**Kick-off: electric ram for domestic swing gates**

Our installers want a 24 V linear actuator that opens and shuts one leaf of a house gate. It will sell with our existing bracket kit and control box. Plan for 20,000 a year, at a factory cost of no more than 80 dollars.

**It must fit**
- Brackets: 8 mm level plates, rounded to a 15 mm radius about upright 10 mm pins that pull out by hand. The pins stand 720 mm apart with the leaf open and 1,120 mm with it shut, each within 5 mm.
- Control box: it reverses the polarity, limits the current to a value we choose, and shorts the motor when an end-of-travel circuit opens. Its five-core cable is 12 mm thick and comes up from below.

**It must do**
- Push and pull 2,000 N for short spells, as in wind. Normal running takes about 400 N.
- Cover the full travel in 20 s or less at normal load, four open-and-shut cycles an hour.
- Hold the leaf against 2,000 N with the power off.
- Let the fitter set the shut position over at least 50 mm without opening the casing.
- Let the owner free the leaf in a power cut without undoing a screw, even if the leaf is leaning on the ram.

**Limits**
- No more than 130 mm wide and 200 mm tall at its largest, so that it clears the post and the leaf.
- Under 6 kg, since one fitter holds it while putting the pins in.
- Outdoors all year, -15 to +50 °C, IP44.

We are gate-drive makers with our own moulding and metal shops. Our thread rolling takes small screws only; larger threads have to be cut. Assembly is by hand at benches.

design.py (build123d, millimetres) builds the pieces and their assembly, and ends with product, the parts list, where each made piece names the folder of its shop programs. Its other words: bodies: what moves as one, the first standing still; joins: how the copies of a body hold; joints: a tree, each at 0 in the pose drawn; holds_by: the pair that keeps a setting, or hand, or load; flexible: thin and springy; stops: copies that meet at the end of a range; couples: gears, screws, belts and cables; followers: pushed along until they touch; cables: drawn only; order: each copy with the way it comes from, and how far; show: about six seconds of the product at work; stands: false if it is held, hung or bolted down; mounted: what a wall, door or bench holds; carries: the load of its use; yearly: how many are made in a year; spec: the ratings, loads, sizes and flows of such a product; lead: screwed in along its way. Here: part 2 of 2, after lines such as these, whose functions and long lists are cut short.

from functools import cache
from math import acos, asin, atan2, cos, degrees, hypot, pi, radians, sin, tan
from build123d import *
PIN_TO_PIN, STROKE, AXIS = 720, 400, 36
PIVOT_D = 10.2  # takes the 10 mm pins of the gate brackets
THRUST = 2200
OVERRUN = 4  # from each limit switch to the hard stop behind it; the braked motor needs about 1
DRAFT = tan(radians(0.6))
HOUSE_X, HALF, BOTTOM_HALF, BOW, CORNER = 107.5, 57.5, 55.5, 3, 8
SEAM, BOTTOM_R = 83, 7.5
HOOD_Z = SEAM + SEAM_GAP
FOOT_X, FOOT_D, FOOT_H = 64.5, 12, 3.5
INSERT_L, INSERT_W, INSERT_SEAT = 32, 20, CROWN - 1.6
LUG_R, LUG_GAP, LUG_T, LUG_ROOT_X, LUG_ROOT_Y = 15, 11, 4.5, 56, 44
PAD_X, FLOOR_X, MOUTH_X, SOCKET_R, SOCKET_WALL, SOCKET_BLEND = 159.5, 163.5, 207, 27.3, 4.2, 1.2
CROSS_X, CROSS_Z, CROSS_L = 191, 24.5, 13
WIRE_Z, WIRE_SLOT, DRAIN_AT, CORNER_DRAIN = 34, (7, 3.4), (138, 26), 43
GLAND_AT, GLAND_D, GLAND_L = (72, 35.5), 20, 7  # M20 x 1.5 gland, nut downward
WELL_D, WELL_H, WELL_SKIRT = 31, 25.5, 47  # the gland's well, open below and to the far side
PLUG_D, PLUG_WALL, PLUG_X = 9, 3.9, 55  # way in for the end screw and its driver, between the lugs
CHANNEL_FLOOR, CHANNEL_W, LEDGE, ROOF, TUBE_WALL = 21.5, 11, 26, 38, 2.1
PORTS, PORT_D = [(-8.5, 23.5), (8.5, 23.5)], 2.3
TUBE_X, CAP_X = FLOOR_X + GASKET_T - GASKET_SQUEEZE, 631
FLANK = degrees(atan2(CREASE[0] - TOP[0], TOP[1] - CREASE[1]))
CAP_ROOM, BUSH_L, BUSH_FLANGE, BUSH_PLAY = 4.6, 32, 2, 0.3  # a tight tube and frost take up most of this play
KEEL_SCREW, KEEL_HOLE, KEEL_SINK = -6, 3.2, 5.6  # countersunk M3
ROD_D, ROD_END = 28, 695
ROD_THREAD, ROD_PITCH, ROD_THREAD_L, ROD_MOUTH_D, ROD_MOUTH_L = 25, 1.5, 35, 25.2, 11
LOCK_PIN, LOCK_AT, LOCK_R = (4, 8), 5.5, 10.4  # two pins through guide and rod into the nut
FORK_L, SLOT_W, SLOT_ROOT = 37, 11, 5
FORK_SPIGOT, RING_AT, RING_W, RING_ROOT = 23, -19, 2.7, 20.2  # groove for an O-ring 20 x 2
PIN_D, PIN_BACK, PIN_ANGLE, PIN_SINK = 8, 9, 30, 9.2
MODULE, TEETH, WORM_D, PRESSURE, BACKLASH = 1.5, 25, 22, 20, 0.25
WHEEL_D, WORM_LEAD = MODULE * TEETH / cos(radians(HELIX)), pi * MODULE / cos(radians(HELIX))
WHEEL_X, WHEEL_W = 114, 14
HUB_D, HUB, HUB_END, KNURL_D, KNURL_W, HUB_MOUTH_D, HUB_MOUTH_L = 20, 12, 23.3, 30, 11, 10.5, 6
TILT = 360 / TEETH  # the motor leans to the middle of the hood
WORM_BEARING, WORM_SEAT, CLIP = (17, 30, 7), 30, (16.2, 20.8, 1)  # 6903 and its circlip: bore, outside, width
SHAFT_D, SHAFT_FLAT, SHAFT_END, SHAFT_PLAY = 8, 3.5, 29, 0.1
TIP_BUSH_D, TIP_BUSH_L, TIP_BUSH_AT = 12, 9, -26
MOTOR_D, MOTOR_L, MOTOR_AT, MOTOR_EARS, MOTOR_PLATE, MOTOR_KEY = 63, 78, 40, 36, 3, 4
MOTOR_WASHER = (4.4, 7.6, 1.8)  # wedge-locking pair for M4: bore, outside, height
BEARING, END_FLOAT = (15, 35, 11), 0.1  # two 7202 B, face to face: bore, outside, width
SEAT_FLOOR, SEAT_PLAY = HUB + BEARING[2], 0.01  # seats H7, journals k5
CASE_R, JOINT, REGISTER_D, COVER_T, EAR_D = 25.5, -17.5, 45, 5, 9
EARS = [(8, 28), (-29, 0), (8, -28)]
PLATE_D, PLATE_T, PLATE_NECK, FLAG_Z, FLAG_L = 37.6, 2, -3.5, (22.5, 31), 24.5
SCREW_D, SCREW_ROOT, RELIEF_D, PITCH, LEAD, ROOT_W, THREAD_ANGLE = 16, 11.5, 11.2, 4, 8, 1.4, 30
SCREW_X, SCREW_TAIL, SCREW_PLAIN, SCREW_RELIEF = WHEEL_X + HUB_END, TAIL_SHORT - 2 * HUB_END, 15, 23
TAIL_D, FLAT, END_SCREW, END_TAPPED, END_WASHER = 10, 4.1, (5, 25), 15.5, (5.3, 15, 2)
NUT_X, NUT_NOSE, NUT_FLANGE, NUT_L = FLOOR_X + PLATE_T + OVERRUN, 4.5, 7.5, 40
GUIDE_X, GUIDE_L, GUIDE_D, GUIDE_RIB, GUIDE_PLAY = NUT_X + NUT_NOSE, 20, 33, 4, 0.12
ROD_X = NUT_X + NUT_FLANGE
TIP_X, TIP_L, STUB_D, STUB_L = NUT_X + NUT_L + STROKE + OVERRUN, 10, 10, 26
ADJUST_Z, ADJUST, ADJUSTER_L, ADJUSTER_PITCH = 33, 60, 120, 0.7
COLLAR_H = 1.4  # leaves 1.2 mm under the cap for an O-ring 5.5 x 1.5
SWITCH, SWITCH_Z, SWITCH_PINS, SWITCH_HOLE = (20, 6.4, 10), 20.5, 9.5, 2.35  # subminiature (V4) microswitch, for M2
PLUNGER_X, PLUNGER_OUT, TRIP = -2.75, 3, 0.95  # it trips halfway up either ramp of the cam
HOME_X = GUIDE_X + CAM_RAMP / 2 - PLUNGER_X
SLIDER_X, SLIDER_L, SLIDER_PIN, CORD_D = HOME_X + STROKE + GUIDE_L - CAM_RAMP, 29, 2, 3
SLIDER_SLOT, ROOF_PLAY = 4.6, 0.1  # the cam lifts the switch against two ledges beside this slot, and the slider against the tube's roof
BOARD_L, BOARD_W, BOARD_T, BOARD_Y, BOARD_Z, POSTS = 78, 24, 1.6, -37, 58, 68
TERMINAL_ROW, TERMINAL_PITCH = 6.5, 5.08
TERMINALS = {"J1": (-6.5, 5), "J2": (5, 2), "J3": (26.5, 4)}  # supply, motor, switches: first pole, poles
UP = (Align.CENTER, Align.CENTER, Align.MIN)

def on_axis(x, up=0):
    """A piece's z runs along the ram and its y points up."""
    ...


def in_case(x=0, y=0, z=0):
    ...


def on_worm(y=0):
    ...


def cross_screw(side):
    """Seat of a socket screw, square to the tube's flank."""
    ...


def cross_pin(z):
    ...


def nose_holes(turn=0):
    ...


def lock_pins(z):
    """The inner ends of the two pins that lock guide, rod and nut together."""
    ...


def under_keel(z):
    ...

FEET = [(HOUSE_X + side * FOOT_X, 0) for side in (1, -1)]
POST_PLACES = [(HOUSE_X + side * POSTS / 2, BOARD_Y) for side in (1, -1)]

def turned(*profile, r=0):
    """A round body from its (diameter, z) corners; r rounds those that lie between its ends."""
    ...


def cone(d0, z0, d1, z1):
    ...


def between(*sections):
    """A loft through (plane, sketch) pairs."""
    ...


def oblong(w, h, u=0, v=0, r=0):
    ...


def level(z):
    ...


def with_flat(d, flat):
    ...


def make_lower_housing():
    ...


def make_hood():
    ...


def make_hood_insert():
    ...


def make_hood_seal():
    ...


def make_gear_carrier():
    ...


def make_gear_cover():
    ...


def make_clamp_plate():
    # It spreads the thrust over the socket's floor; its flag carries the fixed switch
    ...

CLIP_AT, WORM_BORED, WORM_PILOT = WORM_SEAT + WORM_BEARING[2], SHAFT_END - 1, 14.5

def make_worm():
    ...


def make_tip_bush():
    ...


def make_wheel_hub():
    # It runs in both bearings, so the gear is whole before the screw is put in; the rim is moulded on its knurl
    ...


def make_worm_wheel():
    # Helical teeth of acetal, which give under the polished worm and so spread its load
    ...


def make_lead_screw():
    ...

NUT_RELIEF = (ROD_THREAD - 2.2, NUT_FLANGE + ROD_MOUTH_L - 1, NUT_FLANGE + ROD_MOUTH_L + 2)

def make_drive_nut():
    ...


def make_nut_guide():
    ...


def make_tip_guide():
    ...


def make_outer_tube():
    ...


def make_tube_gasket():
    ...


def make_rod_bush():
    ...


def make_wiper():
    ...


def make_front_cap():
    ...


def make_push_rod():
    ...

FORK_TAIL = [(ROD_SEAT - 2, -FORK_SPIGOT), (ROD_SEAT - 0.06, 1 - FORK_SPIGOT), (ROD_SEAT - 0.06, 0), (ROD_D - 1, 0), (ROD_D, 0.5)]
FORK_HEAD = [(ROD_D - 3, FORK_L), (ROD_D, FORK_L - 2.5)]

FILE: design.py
def make_fork():
    with BuildPart() as fork:
        add(turned((0, -FORK_SPIGOT), *FORK_TAIL, *FORK_HEAD[::-1], (0, FORK_L)))
        with Locations((0, 0, RING_AT - RING_W / 2)):
            add(make_ring(RING_ROOT, ROD_D, RING_W), mode=Mode.SUBTRACT)
        with BuildSketch(Plane.YZ):
            with Locations((0, SLOT_ROOT + FORK_L / 2 + SLOT_W / 2)):
                SlotCenterToCenter(FORK_L, SLOT_W, rotation=90)
        extrude(amount=ROD_D, both=True, mode=Mode.SUBTRACT)
        with Locations((0, 0, PIN_TO_PIN - ROD_END)):
            Cylinder(PIVOT_D / 2, ROD_D, rotation=(90, 0, 0), mode=Mode.SUBTRACT)
        with Locations(cross_pin(-PIN_BACK)):
            Cylinder(PIN_D / 2, ROD_D, mode=Mode.SUBTRACT)
    return fork.part


# ---------------------------------------------------------------- limit switches and board

ADJUSTER_HEAD, ADJUSTER_KEY, ADJUSTER_SOCKET = [(7.5, 0), (7.5, COLLAR_H), (5.5, COLLAR_H), (5.5, 4.5)], 3, 2.5  # 3 mm hexagon key


def make_adjuster():
    with BuildPart() as adjuster:
        add(turned((0, -ADJUSTER_L), (4, -ADJUSTER_L), (4, 0), *ADJUSTER_HEAD, (0, ADJUSTER_HEAD[-1][1])))
        with BuildSketch(level(ADJUSTER_HEAD[-1][1])):
            RegularPolygon(ADJUSTER_KEY / 2, 6, major_radius=False)
        extrude(amount=-ADJUSTER_SOCKET, mode=Mode.SUBTRACT)
    return adjuster.part


SWITCH_HOLES = [Pos(side * SWITCH_PINS / 2, 0, SWITCH_Z + SWITCH[2] - 2.9) * Rot(90, 0, 0) for side in (1, -1)]
SLIDER_BOTTOM, SLIDER_TOP, SLIDER_W = CHANNEL_FLOOR + 0.3, ROOF - ROOF_PLAY, CHANNEL_W - 0.6
SLIDER_LEAN = 2 * (SLIDER_TOP - SLIDER_BOTTOM) * DRAFT


def switch_pocket():
    """Room for the switch, a narrower one above it for the adjuster, and a slot that pinches its cord."""
    seat, lean = SWITCH_Z + SWITCH[2], lambda z: 2 * (SLIDER_TOP - z) * DRAFT
    with BuildPart() as pocket:
        for width, heights in ((SWITCH[1] + 0.1, (SLIDER_BOTTOM, seat)), (SLIDER_SLOT, (seat, SLIDER_TOP))):
            add(between(*[(level(z), oblong(SWITCH[0] + 0.2 + lean(z), width + lean(z))) for z in heights]))
        add(between((level(SLIDER_BOTTOM), oblong(8, CORD_D - 0.1, 2 - SLIDER_L / 2)), (level(SLIDER_BOTTOM + 5), oblong(7.4, CORD_D - 0.3, 2 - SLIDER_L / 2))))
    return pocket.part


def slider_moulding():
    with BuildPart() as slider:
        add(between((level(SLIDER_BOTTOM), oblong(SLIDER_L, SLIDER_W, r=0.8)), (level(SLIDER_TOP), oblong(SLIDER_L - SLIDER_LEAN, SLIDER_W - SLIDER_LEAN, r=0.8))))
        add(switch_pocket(), mode=Mode.SUBTRACT)
    return slider.part


def make_slider():
    with BuildPart() as slider:
        add(slider_moulding())
        with Locations((0, 0, ADJUST_Z)):
            Cylinder(2, SLIDER_L, rotation=(0, 90, 0), mode=Mode.SUBTRACT)
        with Locations(SWITCH_HOLES):
            Cylinder((SLIDER_PIN - 0.05) / 2, CHANNEL_W, mode=Mode.SUBTRACT)
    return slider.part


def make_terminal_board():
    with BuildPart() as board:
        with BuildSketch():
            Rectangle(BOARD_L, BOARD_W)
            with GridLocations(POSTS, 0, 2, 1):
                Circle(1.6, mode=Mode.SUBTRACT)
        extrude(amount=BOARD_T)
    return board.part


# ---------------------------------------------------------------- bought parts

MOTOR_TABS = [(-MOTOR_D / 2 - 5, side * 6, 14) for side in (1, -1)]
SWITCH_LEADS = [(-SWITCH[0] / 2 - 1, y, SWITCH_Z + 4.5) for y in (-0.6, 0.6)]
MOTOR_TOP, ARMATURE_D, ARMATURE_AT = MOTOR_L + 3, 40, 18


def make_motor():
    with BuildPart() as motor:
        with BuildSketch():
            Circle(MOTOR_D / 2)
            with GridLocations(0, 2 * MOTOR_EARS, 1, 2):
                Circle(6)
            make_hull()
            with GridLocations(0, 2 * MOTOR_EARS, 1, 2):
                Circle(2.25, mode=Mode.SUBTRACT)
        extrude(amount=MOTOR_PLATE)
        add(turned((0, 0), (MOTOR_D - 1, 0), (MOTOR_D - 1, MOTOR_L - 3), (MOTOR_D - 7, MOTOR_L), (20, MOTOR_L), (20, MOTOR_TOP), (0, MOTOR_TOP)))
        # Its hollow spigot holds the outer ring of the worm's bearing down
        add(Pos(0, 0, CLIP_AT - MOTOR_AT) * make_ring(26.5, WORM_BEARING[1] - 0.03, MOTOR_AT - CLIP_AT))
        Hole((SHAFT_D + 0.06) / 2)
        add(cone(ARMATURE_D + 1, ARMATURE_AT - 0.1, ARMATURE_D + 1, MOTOR_L - ARMATURE_AT + 0.1), mode=Mode.SUBTRACT)
        with Locations(MOTOR_TABS):
            Box(8, 4.8, 0.8, align=(Align.MIN, Align.CENTER, Align.CENTER))
    return motor.part


def make_motor_shaft():
    with BuildPart() as shaft:
        extrude(level(SHAFT_END) * with_flat(SHAFT_D, SHAFT_FLAT), amount=MOTOR_AT - SHAFT_END, dir=(0, 0, 1))
        add(cone(SHAFT_D, MOTOR_AT, SHAFT_D, MOTOR_AT + MOTOR_TOP))
        add(Pos(0, 0, MOTOR_AT) * cone(ARMATURE_D, ARMATURE_AT, ARMATURE_D, MOTOR_L - ARMATURE_AT))
        # Hand drive: each turn of a hexagon key moves the rod 0.32 mm
        with BuildSketch(level(MOTOR_AT + MOTOR_TOP)):
            RegularPolygon(MOTOR_KEY / 2, 6, major_radius=False)
        extrude(amount=-6, mode=Mode.SUBTRACT)
    return shaft.part

def make_limit_switch():
    with BuildPart() as switch:
        with Locations((0, 0, SWITCH_Z)):
            Box(*SWITCH, align=UP)
            with Locations((PLUNGER_X, 0)):
                Cylinder(1.3, PLUNGER_OUT + 2, align=UP, mode=Mode.SUBTRACT)
        with Locations(SWITCH_HOLES):
            Cylinder(SWITCH_HOLE / 2, CHANNEL_W, mode=Mode.SUBTRACT)
        with Locations(SWITCH_LEADS):
            Box(1.5, 1, 2, align=(Align.MIN, Align.CENTER, Align.CENTER))
    return switch.part

def make_switch_plunger():
    with BuildPart() as plunger:
        Cylinder(1.25, PLUNGER_OUT + 2, align=UP)
        fillet(plunger.edges().sort_by(Axis.Z)[0], 1.1)
    return plunger.part


def make_ring(bore, outside, width):
    # Bearings are drawn as two rings, without balls and seals, and locking washers without their cams
    with BuildPart() as ring:
        Cylinder(outside / 2, width, align=UP)
        Hole(bore / 2)
    return ring.part


def make_o_ring(bore, cord):
    with BuildPart() as ring:
        Torus((bore + cord) / 2, cord / 2)
    return ring.part


def make_dowel(d, length):
    # Grooved pins are drawn without their three grooves
    with BuildPart() as dowel:
        Cylinder(d / 2, length, align=UP)
        chamfer(dowel.edges().filter_by(GeomType.CIRCLE), d / 10)
    return dowel.part


def make_circlip(bore, outside, width):
    # Without its two eyes
    with BuildPart() as clip:
        add(make_ring(bore, outside, width))
        Box(outside, 2, width, align=(Align.MIN, Align.CENTER, Align.MIN), mode=Mode.SUBTRACT)
    return clip.part


def make_cap_screw(d, length):
    head = 1.5 * d + 1
    with BuildPart() as screw:
        add(turned((0, -length), (0.77 * d, -length), (d, 0.12 * d - length), (d, 0), (head, 0), (head, 0.9 * d), (0.9 * head, d), (0, d)))
        with BuildSketch(level(d)):
            RegularPolygon((d - 1) / 2, 6, major_radius=False)
        extrude(amount=-0.55 * d, mode=Mode.SUBTRACT)
    return screw.part


def make_keel_screw():
    with BuildPart() as screw:
        add(turned((0, -8), (2.3, -8), (3, -7.6), (3, (3 - KEEL_SINK) / 2), (KEEL_SINK, 0), (0, 0)))
        with BuildSketch():
            Rectangle(3, 0.7)
            Rectangle(0.7, 3)
        extrude(amount=-1, mode=Mode.SUBTRACT)
    return screw.part


def make_pan_screw(d, length, head, height, tapping=True):
    point = [(0.2 * d, -length), (d, 0.8 * d - length)] if tapping else [(0.75 * d, -length), (d, 0.12 * d - length)]
    with BuildPart() as screw:
        add(turned((0, -length), *point, (d, 0), (head, 0), (head, height / 2), (0.62 * head, height), (0, height)))
        with BuildSketch(level(height)):
            Rectangle(0.5 * head, 0.12 * head)
            Rectangle(0.12 * head, 0.5 * head)
        extrude(amount=-height / 2, mode=Mode.SUBTRACT)
    return screw.part


def make_lock_nut(d, flats, height, total):
    with BuildPart() as nut:
        with BuildSketch():
            RegularPolygon(flats / 2, 6, major_radius=False)
        extrude(amount=total)
        edge = flats / 16
        add(turned((d, 0), (flats, 0), (1.16 * flats, edge), (1.16 * flats, height - edge), (0.94 * flats, height), (0.8 * flats, total), (d, total)), mode=Mode.INTERSECT)
    return nut.part


def make_gland():
    with BuildPart() as gland:
        for z, height in ((0, 3.5), (8, 10)):
            with BuildSketch(level(z)):
                RegularPolygon(11, 6, major_radius=False)
            extrude(amount=height)
        add(turned((0, -GLAND_L), (GLAND_D, -GLAND_L), (GLAND_D, 8), (21.5, 8), (21.5, 20), (16, 23.5), (0, 23.5)))
        Hole(6)
    return gland.part


def make_plug():
    with BuildPart() as plug:
        add(turned((0, 1.5), (PLUG_D + 4, 1.5), (PLUG_D + 4, 0), (PLUG_D + 0.3, 0), (PLUG_D + 0.3, -PLUG_WALL), (PLUG_D + 1, -PLUG_WALL), (PLUG_D - 1, -PLUG_WALL - 2), (0, -PLUG_WALL - 2)))
    return plug.part


# ---------------------------------------------------------------- assembly

def point(place, x=0, y=0, z=0):
    return [round(v, 2) for v in (place * Pos(x, y, z)).position]


def terminal(block, pole):
    return point(Pos(HOUSE_X, BOARD_Y, BOARD_Z + BOARD_T), TERMINALS[block][0] - (pole - 1) * TERMINAL_PITCH, TERMINAL_ROW)


def copies(name, count):
    return [f"{name}-{k + 1}" for k in range(count)]


BACKWARD, ON_SLIDER, ON_FLAG = Rot(180, 0, 0), Pos(SLIDER_X, 0, AXIS), Pos(HOME_X, 0, AXIS)
ON_EARS = [on_worm(MOTOR_AT + MOTOR_PLATE) * Pos(0, y) for y in (MOTOR_EARS, -MOTOR_EARS)]
WORM_WAY = [0, -sin(radians(TILT)), cos(radians(TILT))]
PIN_WAY = [0, -cos(radians(PIN_ANGLE)), sin(radians(PIN_ANGLE))]
MOTOR_PER_MM = TEETH * 360 / LEAD

if __name__ == "__main__":
    case_screw, motor_washer, insert = make_cap_screw(4, 12), make_ring(*MOTOR_WASHER), turned((5, -6), (6, -6), (6, 0), (5, 0))
    hood_screw, socket_screw = make_pan_screw(5, 10, 9.5, 3.7, False), make_pan_screw(3.5, CROSS_L, 6.6, 2.9)
    cap_screw, board_screw, switch_screw = make_pan_screw(2.9, 16, 5.5, 2.4), make_pan_screw(2.9, 9.5, 5.5, 2.4), make_pan_screw(2, 10, 4, 1.6, False)
    outer_ring, inner_ring = make_ring(23, *BEARING[1:]), make_ring(BEARING[0], 22.4, BEARING[2])
    switch, plunger, switch_pin, lock_pin = make_limit_switch(), make_switch_plunger(), make_dowel(SLIDER_PIN, 10), make_dowel(*LOCK_PIN)
    assembly = Compound(children=[
        Location() * make_lower_housing(),  # Lower housing-1
        Pos(HOUSE_X, 0, SEAM) * make_hood_seal(),  # Hood seal-1
        Pos(HOUSE_X, 0, HOOD_Z) * make_hood(),  # Hood-1
        Pos(HOUSE_X, 0, HOOD_Z + INSERT_SEAT) * make_hood_insert(),  # Hood insert-1
        *[Pos(x, y, HOOD_Z) * insert for x, y in FEET],  # Threaded insert
        *[Pos(x, y, HOOD_Z + FOOT_H) * hood_screw for x, y in FEET],  # Hood screw
        Pos(*GLAND_AT, WELL_H) * BACKWARD * make_gland(),  # Cable gland-1
        on_axis(PLUG_X) * make_plug(),  # Rear plug-1
        Pos(HOUSE_X, BOARD_Y, BOARD_Z) * make_terminal_board(),  # Terminal board-1
        *[Pos(x, y, BOARD_Z + BOARD_T) * board_screw for x, y in POST_PLACES],  # Board screw
        in_case() * make_gear_carrier(),  # Gear carrier-1
        in_case() * make_gear_cover(),  # Gear cover-1
        *[in_case(x, y, JOINT - COVER_T) * BACKWARD * case_screw for x, y in EARS],  # Cover screw
        on_axis(FLOOR_X) * make_clamp_plate(),  # Clamp plate-1
        *[on_axis(FLOOR_X + PLATE_T) * Pos(x, y) * case_screw for x, y in nose_holes()],  # Nose screw
        on_worm(MOTOR_AT) * make_motor(),  # Motor-1
        on_worm() * make_motor_shaft(),  # Motor shaft-1
        *[ear * motor_washer for ear in ON_EARS],  # Motor washer
        *[ear * Pos(0, 0, MOTOR_WASHER[2]) * case_screw for ear in ON_EARS],  # Motor screw
        on_worm() * make_worm(),  # Worm-1
        on_worm(WORM_SEAT) * make_ring(21.7, *WORM_BEARING[1:]),  # Worm bearing outer ring-1
        on_worm(WORM_SEAT) * make_ring(WORM_BEARING[0], 21.2, WORM_BEARING[2]),  # Worm bearing inner ring-1
        on_worm(CLIP_AT) * make_circlip(*CLIP),  # Circlip-1
        on_worm(TIP_BUSH_AT) * make_tip_bush(),  # Tip bush-1
        on_axis(WHEEL_X) * make_worm_wheel(),  # Worm wheel-1
        on_axis(WHEEL_X) * make_wheel_hub(),  # Wheel hub-1
        on_axis(WHEEL_X + HUB) * outer_ring,  # Front bearing outer ring-1
        on_axis(WHEEL_X + HUB) * inner_ring,  # Front bearing inner ring-1
        on_axis(WHEEL_X - SEAT_FLOOR - END_FLOAT) * outer_ring,  # Rear bearing outer ring-1
        on_axis(WHEEL_X - SEAT_FLOOR) * inner_ring,  # Rear bearing inner ring-1
        on_axis(SCREW_X) * make_lead_screw(),  # Lead screw-1
        on_axis(WHEEL_X - HUB_END) * BACKWARD * make_ring(*END_WASHER),  # End washer-1
        on_axis(WHEEL_X - HUB_END - END_WASHER[2]) * BACKWARD * make_cap_screw(*END_SCREW),  # End screw-1
        on_axis(TIP_X) * make_tip_guide(),  # Tip guide-1
        on_axis(TIP_X + TIP_L) * make_ring(10.5, 20, 2),  # Tip washer-1
        on_axis(TIP_X + TIP_L + 2) * make_lock_nut(10, 16, 8.4, 11.4),  # Lock nut-1
        on_axis(NUT_X) * make_drive_nut(),  # Drive nut-1
        on_axis(GUIDE_X) * make_nut_guide(),  # Nut guide-1
        on_axis(ROD_X) * make_push_rod(),  # Push rod-1
        *[on_axis(ROD_X) * place * lock_pin for place in lock_pins(LOCK_AT)],  # Rod pin
        on_axis(ROD_END) * make_fork(),  # Fork-1
        on_axis(ROD_END + RING_AT) * make_o_ring(20, 2),  # Fork seal-1
        on_axis(ROD_END) * cross_pin(-PIN_BACK) * Pos(0, 0, -ROD_D / 2) * make_dowel(PIN_D, ROD_D),  # Fork pin-1
        on_axis(FLOOR_X) * make_tube_gasket(),  # Tube gasket-1
        on_axis(TUBE_X) * make_outer_tube(),  # Outer tube-1
        *[cross_screw(side) * socket_screw for side in (-1, 1)],  # Socket screw
        on_axis(CAP_X) * make_rod_bush(),  # Rod bush-1
        on_axis(CAP_X + BUSH_FLANGE) * make_wiper(),  # Wiper-1
        on_axis(CAP_X) * make_front_cap(),  # Front cap-1
        *[on_axis(CAP_X + CAP_ROOM) * Pos(x, y) * cap_screw for x, y in PORTS],  # Cap screw
        on_axis(CAP_X) * under_keel(KEEL_SCREW) * make_keel_screw(),  # Keel screw-1
        on_axis(CAP_X + BUSH_FLANGE, ADJUST_Z) * make_adjuster(),  # Adjuster-1
        on_axis(CAP_X + (BUSH_FLANGE + COLLAR_H + CAP_ROOM) / 2, ADJUST_Z) * make_o_ring(5.5, 1.5),  # Adjuster seal-1
        on_axis(SLIDER_X - SLIDER_L / 2 - ADJUST, ADJUST_Z) * BACKWARD * make_lock_nut(4, 7, 3.2, 5),  # Stop nut-1
        ON_SLIDER * make_slider(),  # Slider-1
        ON_SLIDER * switch,  # Limit switch-1
        ON_SLIDER * Pos(PLUNGER_X, 0, SWITCH_Z - PLUNGER_OUT) * plunger,  # Switch plunger-1
        *[ON_SLIDER * hole * Pos(0, 0, -5) * switch_pin for hole in SWITCH_HOLES],  # Switch pin
        ON_FLAG * switch,  # Limit switch-2
        ON_FLAG * Pos(PLUNGER_X, 0, SWITCH_Z - PLUNGER_OUT + TRIP) * plunger,  # Switch plunger-2
        *[ON_FLAG * hole * Pos(0, 0, SWITCH[1] / 2) * switch_screw for hole in SWITCH_HOLES],  # Switch screw
    ])

GREY, STEEL = "#30353a plastic", "stainless steel"
FORWARD, BACK, ABOVE, BELOW = [1, 0, 0], [-1, 0, 0], [0, 0, 1], [0, 0, -1]
MOTOR = {"bought": "permanent-magnet DC motor 24 V 90 W 4700 rpm, short-time torque 0.75 N m, 63 mm, ball bearings, 8 mm shaft with a flat and a 4 mm hexagon socket at the rear"}
GROOVED_PIN = {"material": "stainless steel 303", "finish": STEEL}
MICROSWITCH = {"bought": "sealed V4 microswitch with long overtravel, normally closed, 0.1 A 30 V DC, potted leads"}
RACE = {"bought": "sealed angular contact ball bearing 7202 B, 15 x 35 x 11", "material": "bearing steel 100Cr6", "finish": "steel"}
COIL_R, COIL_Z, COIL_TURNS, COIL_X = 4.5, 30, 8, (SLIDER_X - 2.5 * ADJUST, MOUTH_X)  # the cord's coil, 12 across, too wide to drop onto the cam


def made(folder, material, finish, *threads):
    piece = {"folder": folder, "material": material, "finish": finish}
    return {**piece, "threads": list(threads)} if threads else piece


def thread(male, d, pitch, start, end):
    return {"male": male, "d": d, "pitch": pitch, "from": start, "to": end}


def wire(colour, *through, d=2):
    return {"d": d, "finish": f"{colour} plastic", "through": list(through)}


def to_terminal(block, pole):
    x, y, z = terminal(block, pole)
    return [["frame", [x, y + 8, z + 6], [0, -1, -0.3]], ["frame", [x, y, z], [0, -0.5, -1]]]


def to_board(y, pole):
    """A switch's lead, from the slot in the socket's floor."""
    return [["frame", [FLOOR_X + 1, y, AXIS + WIRE_Z], BACK], ["frame", [PAD_X - 1, y, AXIS + WIRE_Z], BACK], ["frame", [PAD_X - 8 - y, -12, AXIS + WIRE_Z], [0, -1, 0]], *to_terminal("J3", pole)]


def coil(shift):
    # Drawn with fewer turns than it has
    steps, turns = 4 * COIL_TURNS, [(0, -1), (1, 0), (0, 1), (-1, 0)]
    on_coil = lambda k: [COIL_X[0] + (COIL_X[1] - COIL_X[0]) * k / steps + shift, COIL_R * turns[k % 4][0], AXIS + COIL_Z + COIL_R * turns[k % 4][1]]
    return [["frame", on_coil(k), [-1, *turns[(k + 1) % 4]] if 0 < k < steps else BACK] for k in range(steps + 1)]


product = {
    "name": "Swing-gate ram, 24 V, 400 mm stroke",
    "yearly": 20000,
    "pieces": {
        "Lower housing": made("lower_housing", "PA6-GF30", GREY),
        "Hood": made("hood", "PA6-GF30", GREY),
        "Hood insert": made("hood_insert", "TPE", "#27408f plastic"),
        "Hood seal": made("hood_seal", "foam", "black rubber"),  # closed-cell CR, like the tube gasket
        "Gear carrier": made("gear_carrier", "aluminium A380", "aluminium"),
        "Gear cover": made("gear_cover", "aluminium A380", "aluminium"),
        "Worm": made("worm", "case-hardening steel 16MnCr5", "steel"),
        "Tip bush": made("tip_bush", "sintered bronze", "bronze"),
        "Worm wheel": made("worm_wheel", "acetal (POM)", "white plastic"),
        "Wheel hub": made("wheel_hub", "free-cutting steel 11SMnPb30", "steel"),
        "Clamp plate": made("clamp_plate", "galvanised steel DX51D", "zinc steel"),
        "Lead screw": made("lead_screw", "stainless steel 303", STEEL),
        "Drive nut": made("drive_nut", "phosphor bronze", "bronze", thread(True, ROD_THREAD, ROD_PITCH, [0, 0, NUT_RELIEF[2]], [0, 0, NUT_L])),
        "Nut guide": made("nut_guide", "acetal (POM)", "white plastic"),
        "Tip guide": made("tip_guide", "acetal (POM)", "white plastic"),
        "Push rod": made("push_rod", "stainless steel 304", STEEL, thread(False, ROD_THREAD, ROD_PITCH, [0, 0, ROD_MOUTH_L], [0, 0, ROD_THREAD_L])),
        "Fork": made("fork", "stainless steel 303", STEEL),
        "Outer tube": made("outer_tube", "aluminium 6063-T6", "anodised aluminium"),
        "Tube gasket": made("tube_gasket", "foam", "black rubber"),
        "Rod bush": made("rod_bush", "acetal (POM)", "black plastic"),
        "Wiper": made("wiper", "rubber NBR", "black rubber"),
        "Front cap": made("front_cap", "PA6-GF30", GREY),
        "Adjuster": made("adjuster", "stainless steel 304", STEEL, thread(True, 4, ADJUSTER_PITCH, [0, 0, -ADJUSTER_L], [0, 0, -2])),
        "Slider": made("slider", "acetal (POM)", "white plastic",
                       *[thread(False, 4, ADJUSTER_PITCH, [side * SLIDER_L / 2, 0, ADJUST_Z], [side * (SWITCH[0] / 2 + 0.2), 0, ADJUST_Z]) for side in (1, -1)]),
        "Terminal board": made("terminal_board", "FR4", "green"),
        "Motor": {**MOTOR, "finish": "zinc steel", "material": "steel", "grams": 700},
        "Motor shaft": {**MOTOR, "finish": "steel", "material": "steel", "grams": 380},
        "Limit switch": {**MICROSWITCH, "finish": "black plastic", "material": "PBT-GF30", "grams": 2},
        "Switch plunger": {**MICROSWITCH, "finish": "red plastic", "material": "acetal (POM)", "grams": 0.1},
        "Front bearing outer ring": {**RACE, "grams": 30},
        "Front bearing inner ring": {**RACE, "grams": 15},
        "Rear bearing outer ring": {**RACE, "grams": 30},
        "Rear bearing inner ring": {**RACE, "grams": 15},
        "Worm bearing outer ring": {"bought": "BEARING 6903"},
        "Worm bearing inner ring": {"bought": "BEARING 6903"},
        "Circlip": {"bought": "circlip DIN 471 17 x 1", "material": "spring steel", "finish": "blackened steel", "grams": 0.8, "flexible": True},
        "Cable gland": {"bought": "cable gland M20 x 1.5 for cables of 7 to 13 mm, 22 across flats", "material": "brass C360", "finish": "nickel", "grams": 25,
                        "threads": [thread(True, GLAND_D, 1.5, [0, 0, 0], [0, 0, -GLAND_L])]},
        "Rear plug": {"bought": "blanking grommet for a 9 mm hole", "material": "rubber EPDM", "finish": "black rubber", "grams": 0.7},
        "Threaded insert": {"bought": "INSERT M5x6"},
        "Hood screw": {"bought": "ISO7045 M5x10", "finish": STEEL},
        "Cover screw": {"bought": "ISO4762 M4x12"},
        "Motor screw": {"bought": "ISO4762 M4x12"},
        "Motor washer": {"bought": "wedge-locking washer pair DIN 25201 M4, 4.4 x 7.6 x 1.8", "material": "steel C45", "finish": "zinc steel", "grams": 0.4},
        "Nose screw": {"bought": "ISO4762 M4x12"},
        "End screw": {"bought": "ISO4762 M5x25"},
        "End washer": {"bought": "thick washer DIN 7349 M5, 5.3 x 15 x 2", "material": "steel C45", "finish": "zinc steel", "grams": 2.4},
        "Switch screw": {"bought": "ISO7045 M2x10"},
        "Keel screw": {"bought": "countersunk screw ISO 7046 M3 x 8", "material": "stainless steel 304", "finish": STEEL, "grams": 0.5, "threads": [thread(True, 3, 0.5, [0, 0, -1.3], [0, 0, -8])]},
        "Socket screw": {"bought": "TAPPING 3.5x13", "finish": STEEL},
        "Cap screw": {"bought": "TAPPING 2.9x16", "finish": STEEL},
        "Board screw": {"bought": "TAPPING 2.9x9.5"},
        "Lock nut": {"bought": "ISO7040 M10"},
        "Stop nut": {"bought": "ISO10511 M4"},
        "Tip washer": {"bought": "ISO7089 M10"},
        "Fork pin": {**GROOVED_PIN, "bought": "grooved pin ISO 8740 8 x 28", "grams": 11},
        "Rod pin": {**GROOVED_PIN, "bought": "grooved pin ISO 8740 4 x 8", "grams": 0.8},
        "Fork seal": {"bought": "ORING 20x2", "material": "rubber NBR"},
        "Adjuster seal": {"bought": "ORING 5.5x1.5", "material": "rubber NBR"},
        "Switch pin": {"bought": "ISO2338 2x10"},
    },
    "bodies": {
        "frame": ["Lower housing-1"],
        "rotor": ["Motor shaft-1", "Worm-1", "Worm bearing inner ring-1", "Circlip-1"],
        "spindle": ["Lead screw-1", "Worm wheel-1", "Wheel hub-1", "Front bearing inner ring-1", "Rear bearing inner ring-1", "End washer-1", "End screw-1", "Tip guide-1", "Tip washer-1", "Lock nut-1"],
        "ram": ["Drive nut-1", "Nut guide-1", "Push rod-1", *copies("Rod pin", 2), "Fork-1", "Fork seal-1", "Fork pin-1"],
        "adjuster": ["Adjuster-1", "Stop nut-1"],
        "slider": ["Slider-1", "Limit switch-1", *copies("Switch pin", 2)],
        "plunger": ["Switch plunger-1"],
        "home plunger": ["Switch plunger-2"],
    },
    "joins": [
        ["Hood insert-1", "Hood-1", "snap"],
        ["Rear plug-1", "Lower housing-1", "snap"],
        # The inserts are knurled and melted in, not pressed cold
        *[[insert, "Lower housing-1", "press"] for insert in copies("Threaded insert", 2)],
        ["Tip bush-1", "Gear carrier-1", "press"],  # on a mandrel that sizes its bore
        ["Worm wheel-1", "Wheel hub-1", "overmould"],
        ["Front bearing inner ring-1", "Wheel hub-1", "press"],
        ["Rear bearing inner ring-1", "Wheel hub-1", "press"],
        ["Worm bearing inner ring-1", "Worm-1", "press"],
        ["Outer tube-1", "Lower housing-1", "press"],
        ["Rod bush-1", "Outer tube-1", "press"],
        ["Fork pin-1", "Fork-1", "press"],
        *[[pin, "Push rod-1", "press"] for pin in copies("Rod pin", 2)],
        *[[pin, "Slider-1", "press"] for pin in copies("Switch pin", 2)],
    ],

    "joints": [
        {"name": "motor", "type": "hinge", "on": "frame", "moves": "rotor", "at": point(on_worm()), "axis": WORM_WAY, "range": [-OVERRUN * MOTOR_PER_MM, (STROKE + OVERRUN) * MOTOR_PER_MM]},
        {"name": "screw", "type": "hinge", "on": "frame", "moves": "spindle", "at": [WHEEL_X, 0, AXIS], "axis": BACK},
        {"name": "stroke", "type": "slide", "on": "frame", "moves": "ram", "at": [ROD_X, 0, AXIS], "axis": FORWARD, "range": [-OVERRUN, STROKE + OVERRUN]},
        {"name": "adjust", "type": "hinge", "on": "frame", "moves": "adjuster", "at": [CAP_X, 0, AXIS + ADJUST_Z], "axis": FORWARD, "range": [0, ADJUST / ADJUSTER_PITCH * 360],
         "holds_by": ["Adjuster seal-1", "Adjuster-1"]},
        {"name": "setting", "type": "slide", "on": "frame", "moves": "slider", "at": [SLIDER_X, 0, AXIS + ADJUST_Z], "axis": BACK, "range": [0, ADJUST]},
        {"name": "trip", "type": "slide", "on": "slider", "moves": "plunger", "at": [SLIDER_X + PLUNGER_X, 0, AXIS + SWITCH_Z], "axis": ABOVE, "range": [0, PLUNGER_OUT - 0.2]},
        {"name": "home", "type": "slide", "on": "frame", "moves": "home plunger", "at": [HOME_X + PLUNGER_X, 0, AXIS + SWITCH_Z], "axis": ABOVE, "range": [-TRIP, PLUNGER_OUT - 0.2 - TRIP]},
    ],
    # The gear case takes 15 g of synthetic grease with PTFE, the screw 10 g.
    # In a power cut the leaf is freed by pulling the bracket's pin from the fork; a few turns of the hand drive under the blue insert unload that pin first
    "couples": [
        {"follows": "screw", "drive": "motor", "ratio": 1 / TEETH, "between": ["Worm wheel-1", "Worm-1"]},
        {"follows": "stroke", "drive": "screw", "ratio": LEAD / 360, "starts": 2, "between": ["Drive nut-1", "Lead screw-1"]},
        {"follows": "setting", "drive": "adjust", "ratio": ADJUSTER_PITCH / 360, "between": ["Slider-1", "Adjuster-1"]},
    ],
    "followers": [{"joint": joint, "between": [plunger, "Nut guide-1"], "toward": -1} for joint, plunger in zip(("trip", "home"), copies("Switch plunger", 2))],
    # Either switch only signals: the control box then shorts the motor to brake it, and bars that direction. The hard stops lie behind the switches
    "stops": [
        {"joint": "stroke", "at": -OVERRUN, "between": ["Drive nut-1", "Clamp plate-1"]},
        {"joint": "stroke", "at": STROKE + OVERRUN, "between": ["Drive nut-1", "Tip guide-1"]},
        {"joint": "setting", "at": 0, "between": ["Slider-1", "Rod bush-1"]},
        {"joint": "setting", "at": ADJUST, "between": ["Slider-1", "Stop nut-1"]},
    ],
    "cables": [
        # Motor leads
        *[wire(colour, ["frame", point(on_worm(MOTOR_AT), *tab), [0, -1, -0.25]], *to_terminal("J2", pole))
          for pole, colour, tab in zip((1, 2), ("red", "black"), sorted(MOTOR_TABS, key=lambda tab: tab[1]))],
        # The fixed switch's two leads
        *[wire(colour, ["frame", point(ON_FLAG, *lead), [-1, 0, 1]], *to_board(lead[1] - 1.5, pole), d=1.1) for pole, colour, lead in zip((1, 4), ("grey", "black"), SWITCH_LEADS)],
        # The slider's switch hangs on a coiled cord, 2 x 0.14 mm2, pinched in the slider and tied to the clamp plate's flag; its stretch takes up the setting
        *[wire(colour, ["slider", point(ON_SLIDER, *lead), BACK], ["slider", [SLIDER_X - SLIDER_L, lead[1], AXIS + lead[2]], BACK], *coil(2 * lead[1]),
               ["frame", [HOME_X + SWITCH[0] / 2, lead[1] + 1.5, AXIS + WIRE_Z], BACK], *to_board(lead[1] + 1.5, pole), d=1.1) for pole, colour, lead in zip((2, 3), ("red", "black"), SWITCH_LEADS)],
        # Cable from the control box, 5 x 1.5 mm2, and its cores: two for the motor, a common, and one for each switch
        wire("grey", ["frame", [*GLAND_AT, 0.5], ABOVE], ["frame", [*GLAND_AT, AXIS + 6], ABOVE], d=12),
        *[wire(colour, ["frame", [GLAND_AT[0], GLAND_AT[1], AXIS + 6], ABOVE], ["frame", [GLAND_AT[0] + 5 - 2.5 * pole, 0, BOARD_Z + 6], [0, -1, 0]], *to_terminal("J1", pole), d=2.7)
          for pole, colour in enumerate(("brown", "blue", "black", "grey", "white"), 1)],
    ],
    "order": [
        {"put": ["Lower housing-1"]},
        {"put": copies("Threaded insert", 2), "from": ABOVE, "travel": 20},
        {"group": "gear case", "steps": [
            {"put": ["Gear carrier-1"]},
            {"put": ["Tip bush-1"], "from": WORM_WAY, "travel": 80},
            {"group": "wheel", "steps": [
                {"put": ["Wheel hub-1"]},
                {"put": ["Worm wheel-1"], "from": FORWARD, "travel": 35},  # moulded on
                {"put": ["Front bearing outer ring-1", "Front bearing inner ring-1"], "from": FORWARD, "travel": 20},
                {"put": ["Rear bearing outer ring-1", "Rear bearing inner ring-1"], "from": BACK, "travel": 20}]},
            {"put": ["@wheel"], "from": BACK, "travel": 70},
            {"put": ["End washer-1"], "from": BACK, "travel": 30},
            {"put": ["Gear cover-1"], "from": BACK, "travel": 40},
            {"put": copies("Cover screw", 3), "from": BACK, "travel": 40},
            {"group": "worm", "steps": [
                {"put": ["Worm-1"]},
                {"put": ["Worm bearing outer ring-1", "Worm bearing inner ring-1"], "from": WORM_WAY, "travel": 20},
                {"put": ["Circlip-1"], "from": WORM_WAY, "travel": 10}]},
            {"put": ["@worm"], "from": WORM_WAY, "travel": 16 * WORM_LEAD, "lead": WORM_LEAD, "at": point(on_worm())},
            {"put": ["Motor-1", "Motor shaft-1"], "from": WORM_WAY, "travel": 30},
            {"put": copies("Motor washer", 2), "from": WORM_WAY, "travel": 100},
            {"put": copies("Motor screw", 2), "from": WORM_WAY, "travel": 100}]},
        {"put": ["@gear case"], "path": [[-4.5, 0, 0], [0, 0, 110]]},
        {"put": ["Tube gasket-1"], "from": FORWARD, "travel": 60},
        {"group": "plate", "steps": [
            {"put": ["Clamp plate-1"]},
            {"put": ["Limit switch-2", "Switch plunger-2"], "from": [0, -1, 0], "travel": 25},
            {"put": copies("Switch screw", 2), "from": [0, -1, 0], "travel": 30}]},
        {"put": ["@plate"], "from": FORWARD, "travel": 60},
        {"put": copies("Nose screw", 4), "from": FORWARD, "travel": 70},
        {"group": "spindle", "steps": [
            {"put": ["Lead screw-1"]},
            {"put": ["Drive nut-1"], "from": FORWARD, "travel": 62 * LEAD, "lead": LEAD, "at": [NUT_X, 0, AXIS]},
            {"put": ["Tip guide-1"], "from": FORWARD, "travel": 40},
            {"put": ["Tip washer-1"], "from": FORWARD, "travel": 30},
            {"put": ["Lock nut-1"], "from": FORWARD, "travel": 30},
            {"put": ["Push rod-1"], "from": FORWARD, "travel": 480},  # tightened on the nut's flange; the nut is round, so any angle does
            {"put": ["Nut guide-1"], "from": FORWARD, "travel": 540},
            *[{"put": [pin], "from": [0, side, 0], "travel": 15} for pin, side in zip(copies("Rod pin", 2), (1, -1))]]},
        {"put": ["@spindle"], "from": FORWARD, "travel": 150},
        {"put": ["End screw-1"], "from": BACK, "travel": 130},  # straight in between the lugs, on a long torque driver
        {"put": ["Rear plug-1"], "path": [[12, 0, 0], [0, 0, 150]]},
        {"group": "tube", "steps": [
            {"put": ["Outer tube-1"]},
            {"group": "limit", "steps": [
                {"put": ["Slider-1"]},
                {"put": ["Limit switch-1", "Switch plunger-1"], "from": BELOW, "travel": 20},
                {"put": copies("Switch pin", 2), "from": [0, -1, 0], "travel": 20},
                {"put": ["Rod bush-1"], "from": FORWARD, "travel": 30},
                {"put": ["Adjuster-1"], "from": FORWARD, "travel": 140},
                {"put": ["Stop nut-1"], "from": BACK, "travel": 20}]},
            {"put": ["@limit"], "from": FORWARD, "travel": 200}]},  # cord first, down the open channel
        {"put": ["@tube"], "from": FORWARD, "travel": 550},  # the cord is led through the socket's floor by hand before the tube enters
        *[{"put": [screw], "from": [0, side * cos(radians(FLANK)), sin(radians(FLANK))], "travel": 50} for screw, side in zip(copies("Socket screw", 2), (-1, 1))],
        {"put": ["Wiper-1"], "from": FORWARD, "travel": 80},
        {"put": ["Adjuster seal-1"], "from": FORWARD, "travel": 20},
        {"put": ["Front cap-1"], "from": FORWARD, "travel": 80},
        {"put": copies("Cap screw", 2), "from": FORWARD, "travel": 90},
        {"put": ["Keel screw-1"], "from": BELOW, "travel": 15},
        {"group": "fork", "steps": [
            {"put": ["Fork-1"]},
            {"put": ["Fork seal-1"], "from": BACK, "travel": 10}]},
        {"put": ["@fork"], "from": FORWARD, "travel": 40},
        {"put": ["Fork pin-1"], "from": PIN_WAY, "travel": 50},
        {"put": ["Cable gland-1"], "from": BELOW, "travel": 40},
        {"put": ["Terminal board-1"], "path": [[0, 0, 33], [0, -50, 0]]},
        {"put": copies("Board screw", 2), "from": ABOVE, "travel": 120},
        {"put": ["Hood seal-1"], "from": ABOVE, "travel": 100},
        {"put": ["Hood-1"], "from": ABOVE, "travel": 100},
        {"put": copies("Hood screw", 2), "from": ABOVE, "travel": 110},
        {"put": ["Hood insert-1"], "from": ABOVE, "travel": 20},
    ],
    "show": [
        {"move": {"motor": STROKE * MOTOR_PER_MM}, "seconds": 3, "steady": True},
        {"move": {"motor": 0}, "seconds": 3, "steady": True},
    ],
    "carries": [{"on": ["Fork-1"], "newtons": THRUST, "way": BACK}],
    "stands": False,
    "mounted": ["Lower housing-1"],  # it swings on the post's pin, and the leaf's pin carries the fork
    "spec": {
        "volts": 24, "watts": 90, "ip": 44,
        "size": [LUG_R + ROD_END + FORK_L, 2 * HALF, None],
        "work": [{"drive": "motor", "by": "motor", "out": "stroke", "travel": STROKE + 2 * OVERRUN, "newtons": 2000, "rated": 750}],
        "loads": [{"on": "Fork-1", "newtons": THRUST, "way": FORWARD, "at": [PIN_TO_PIN, 0, AXIS]}],
    },
}
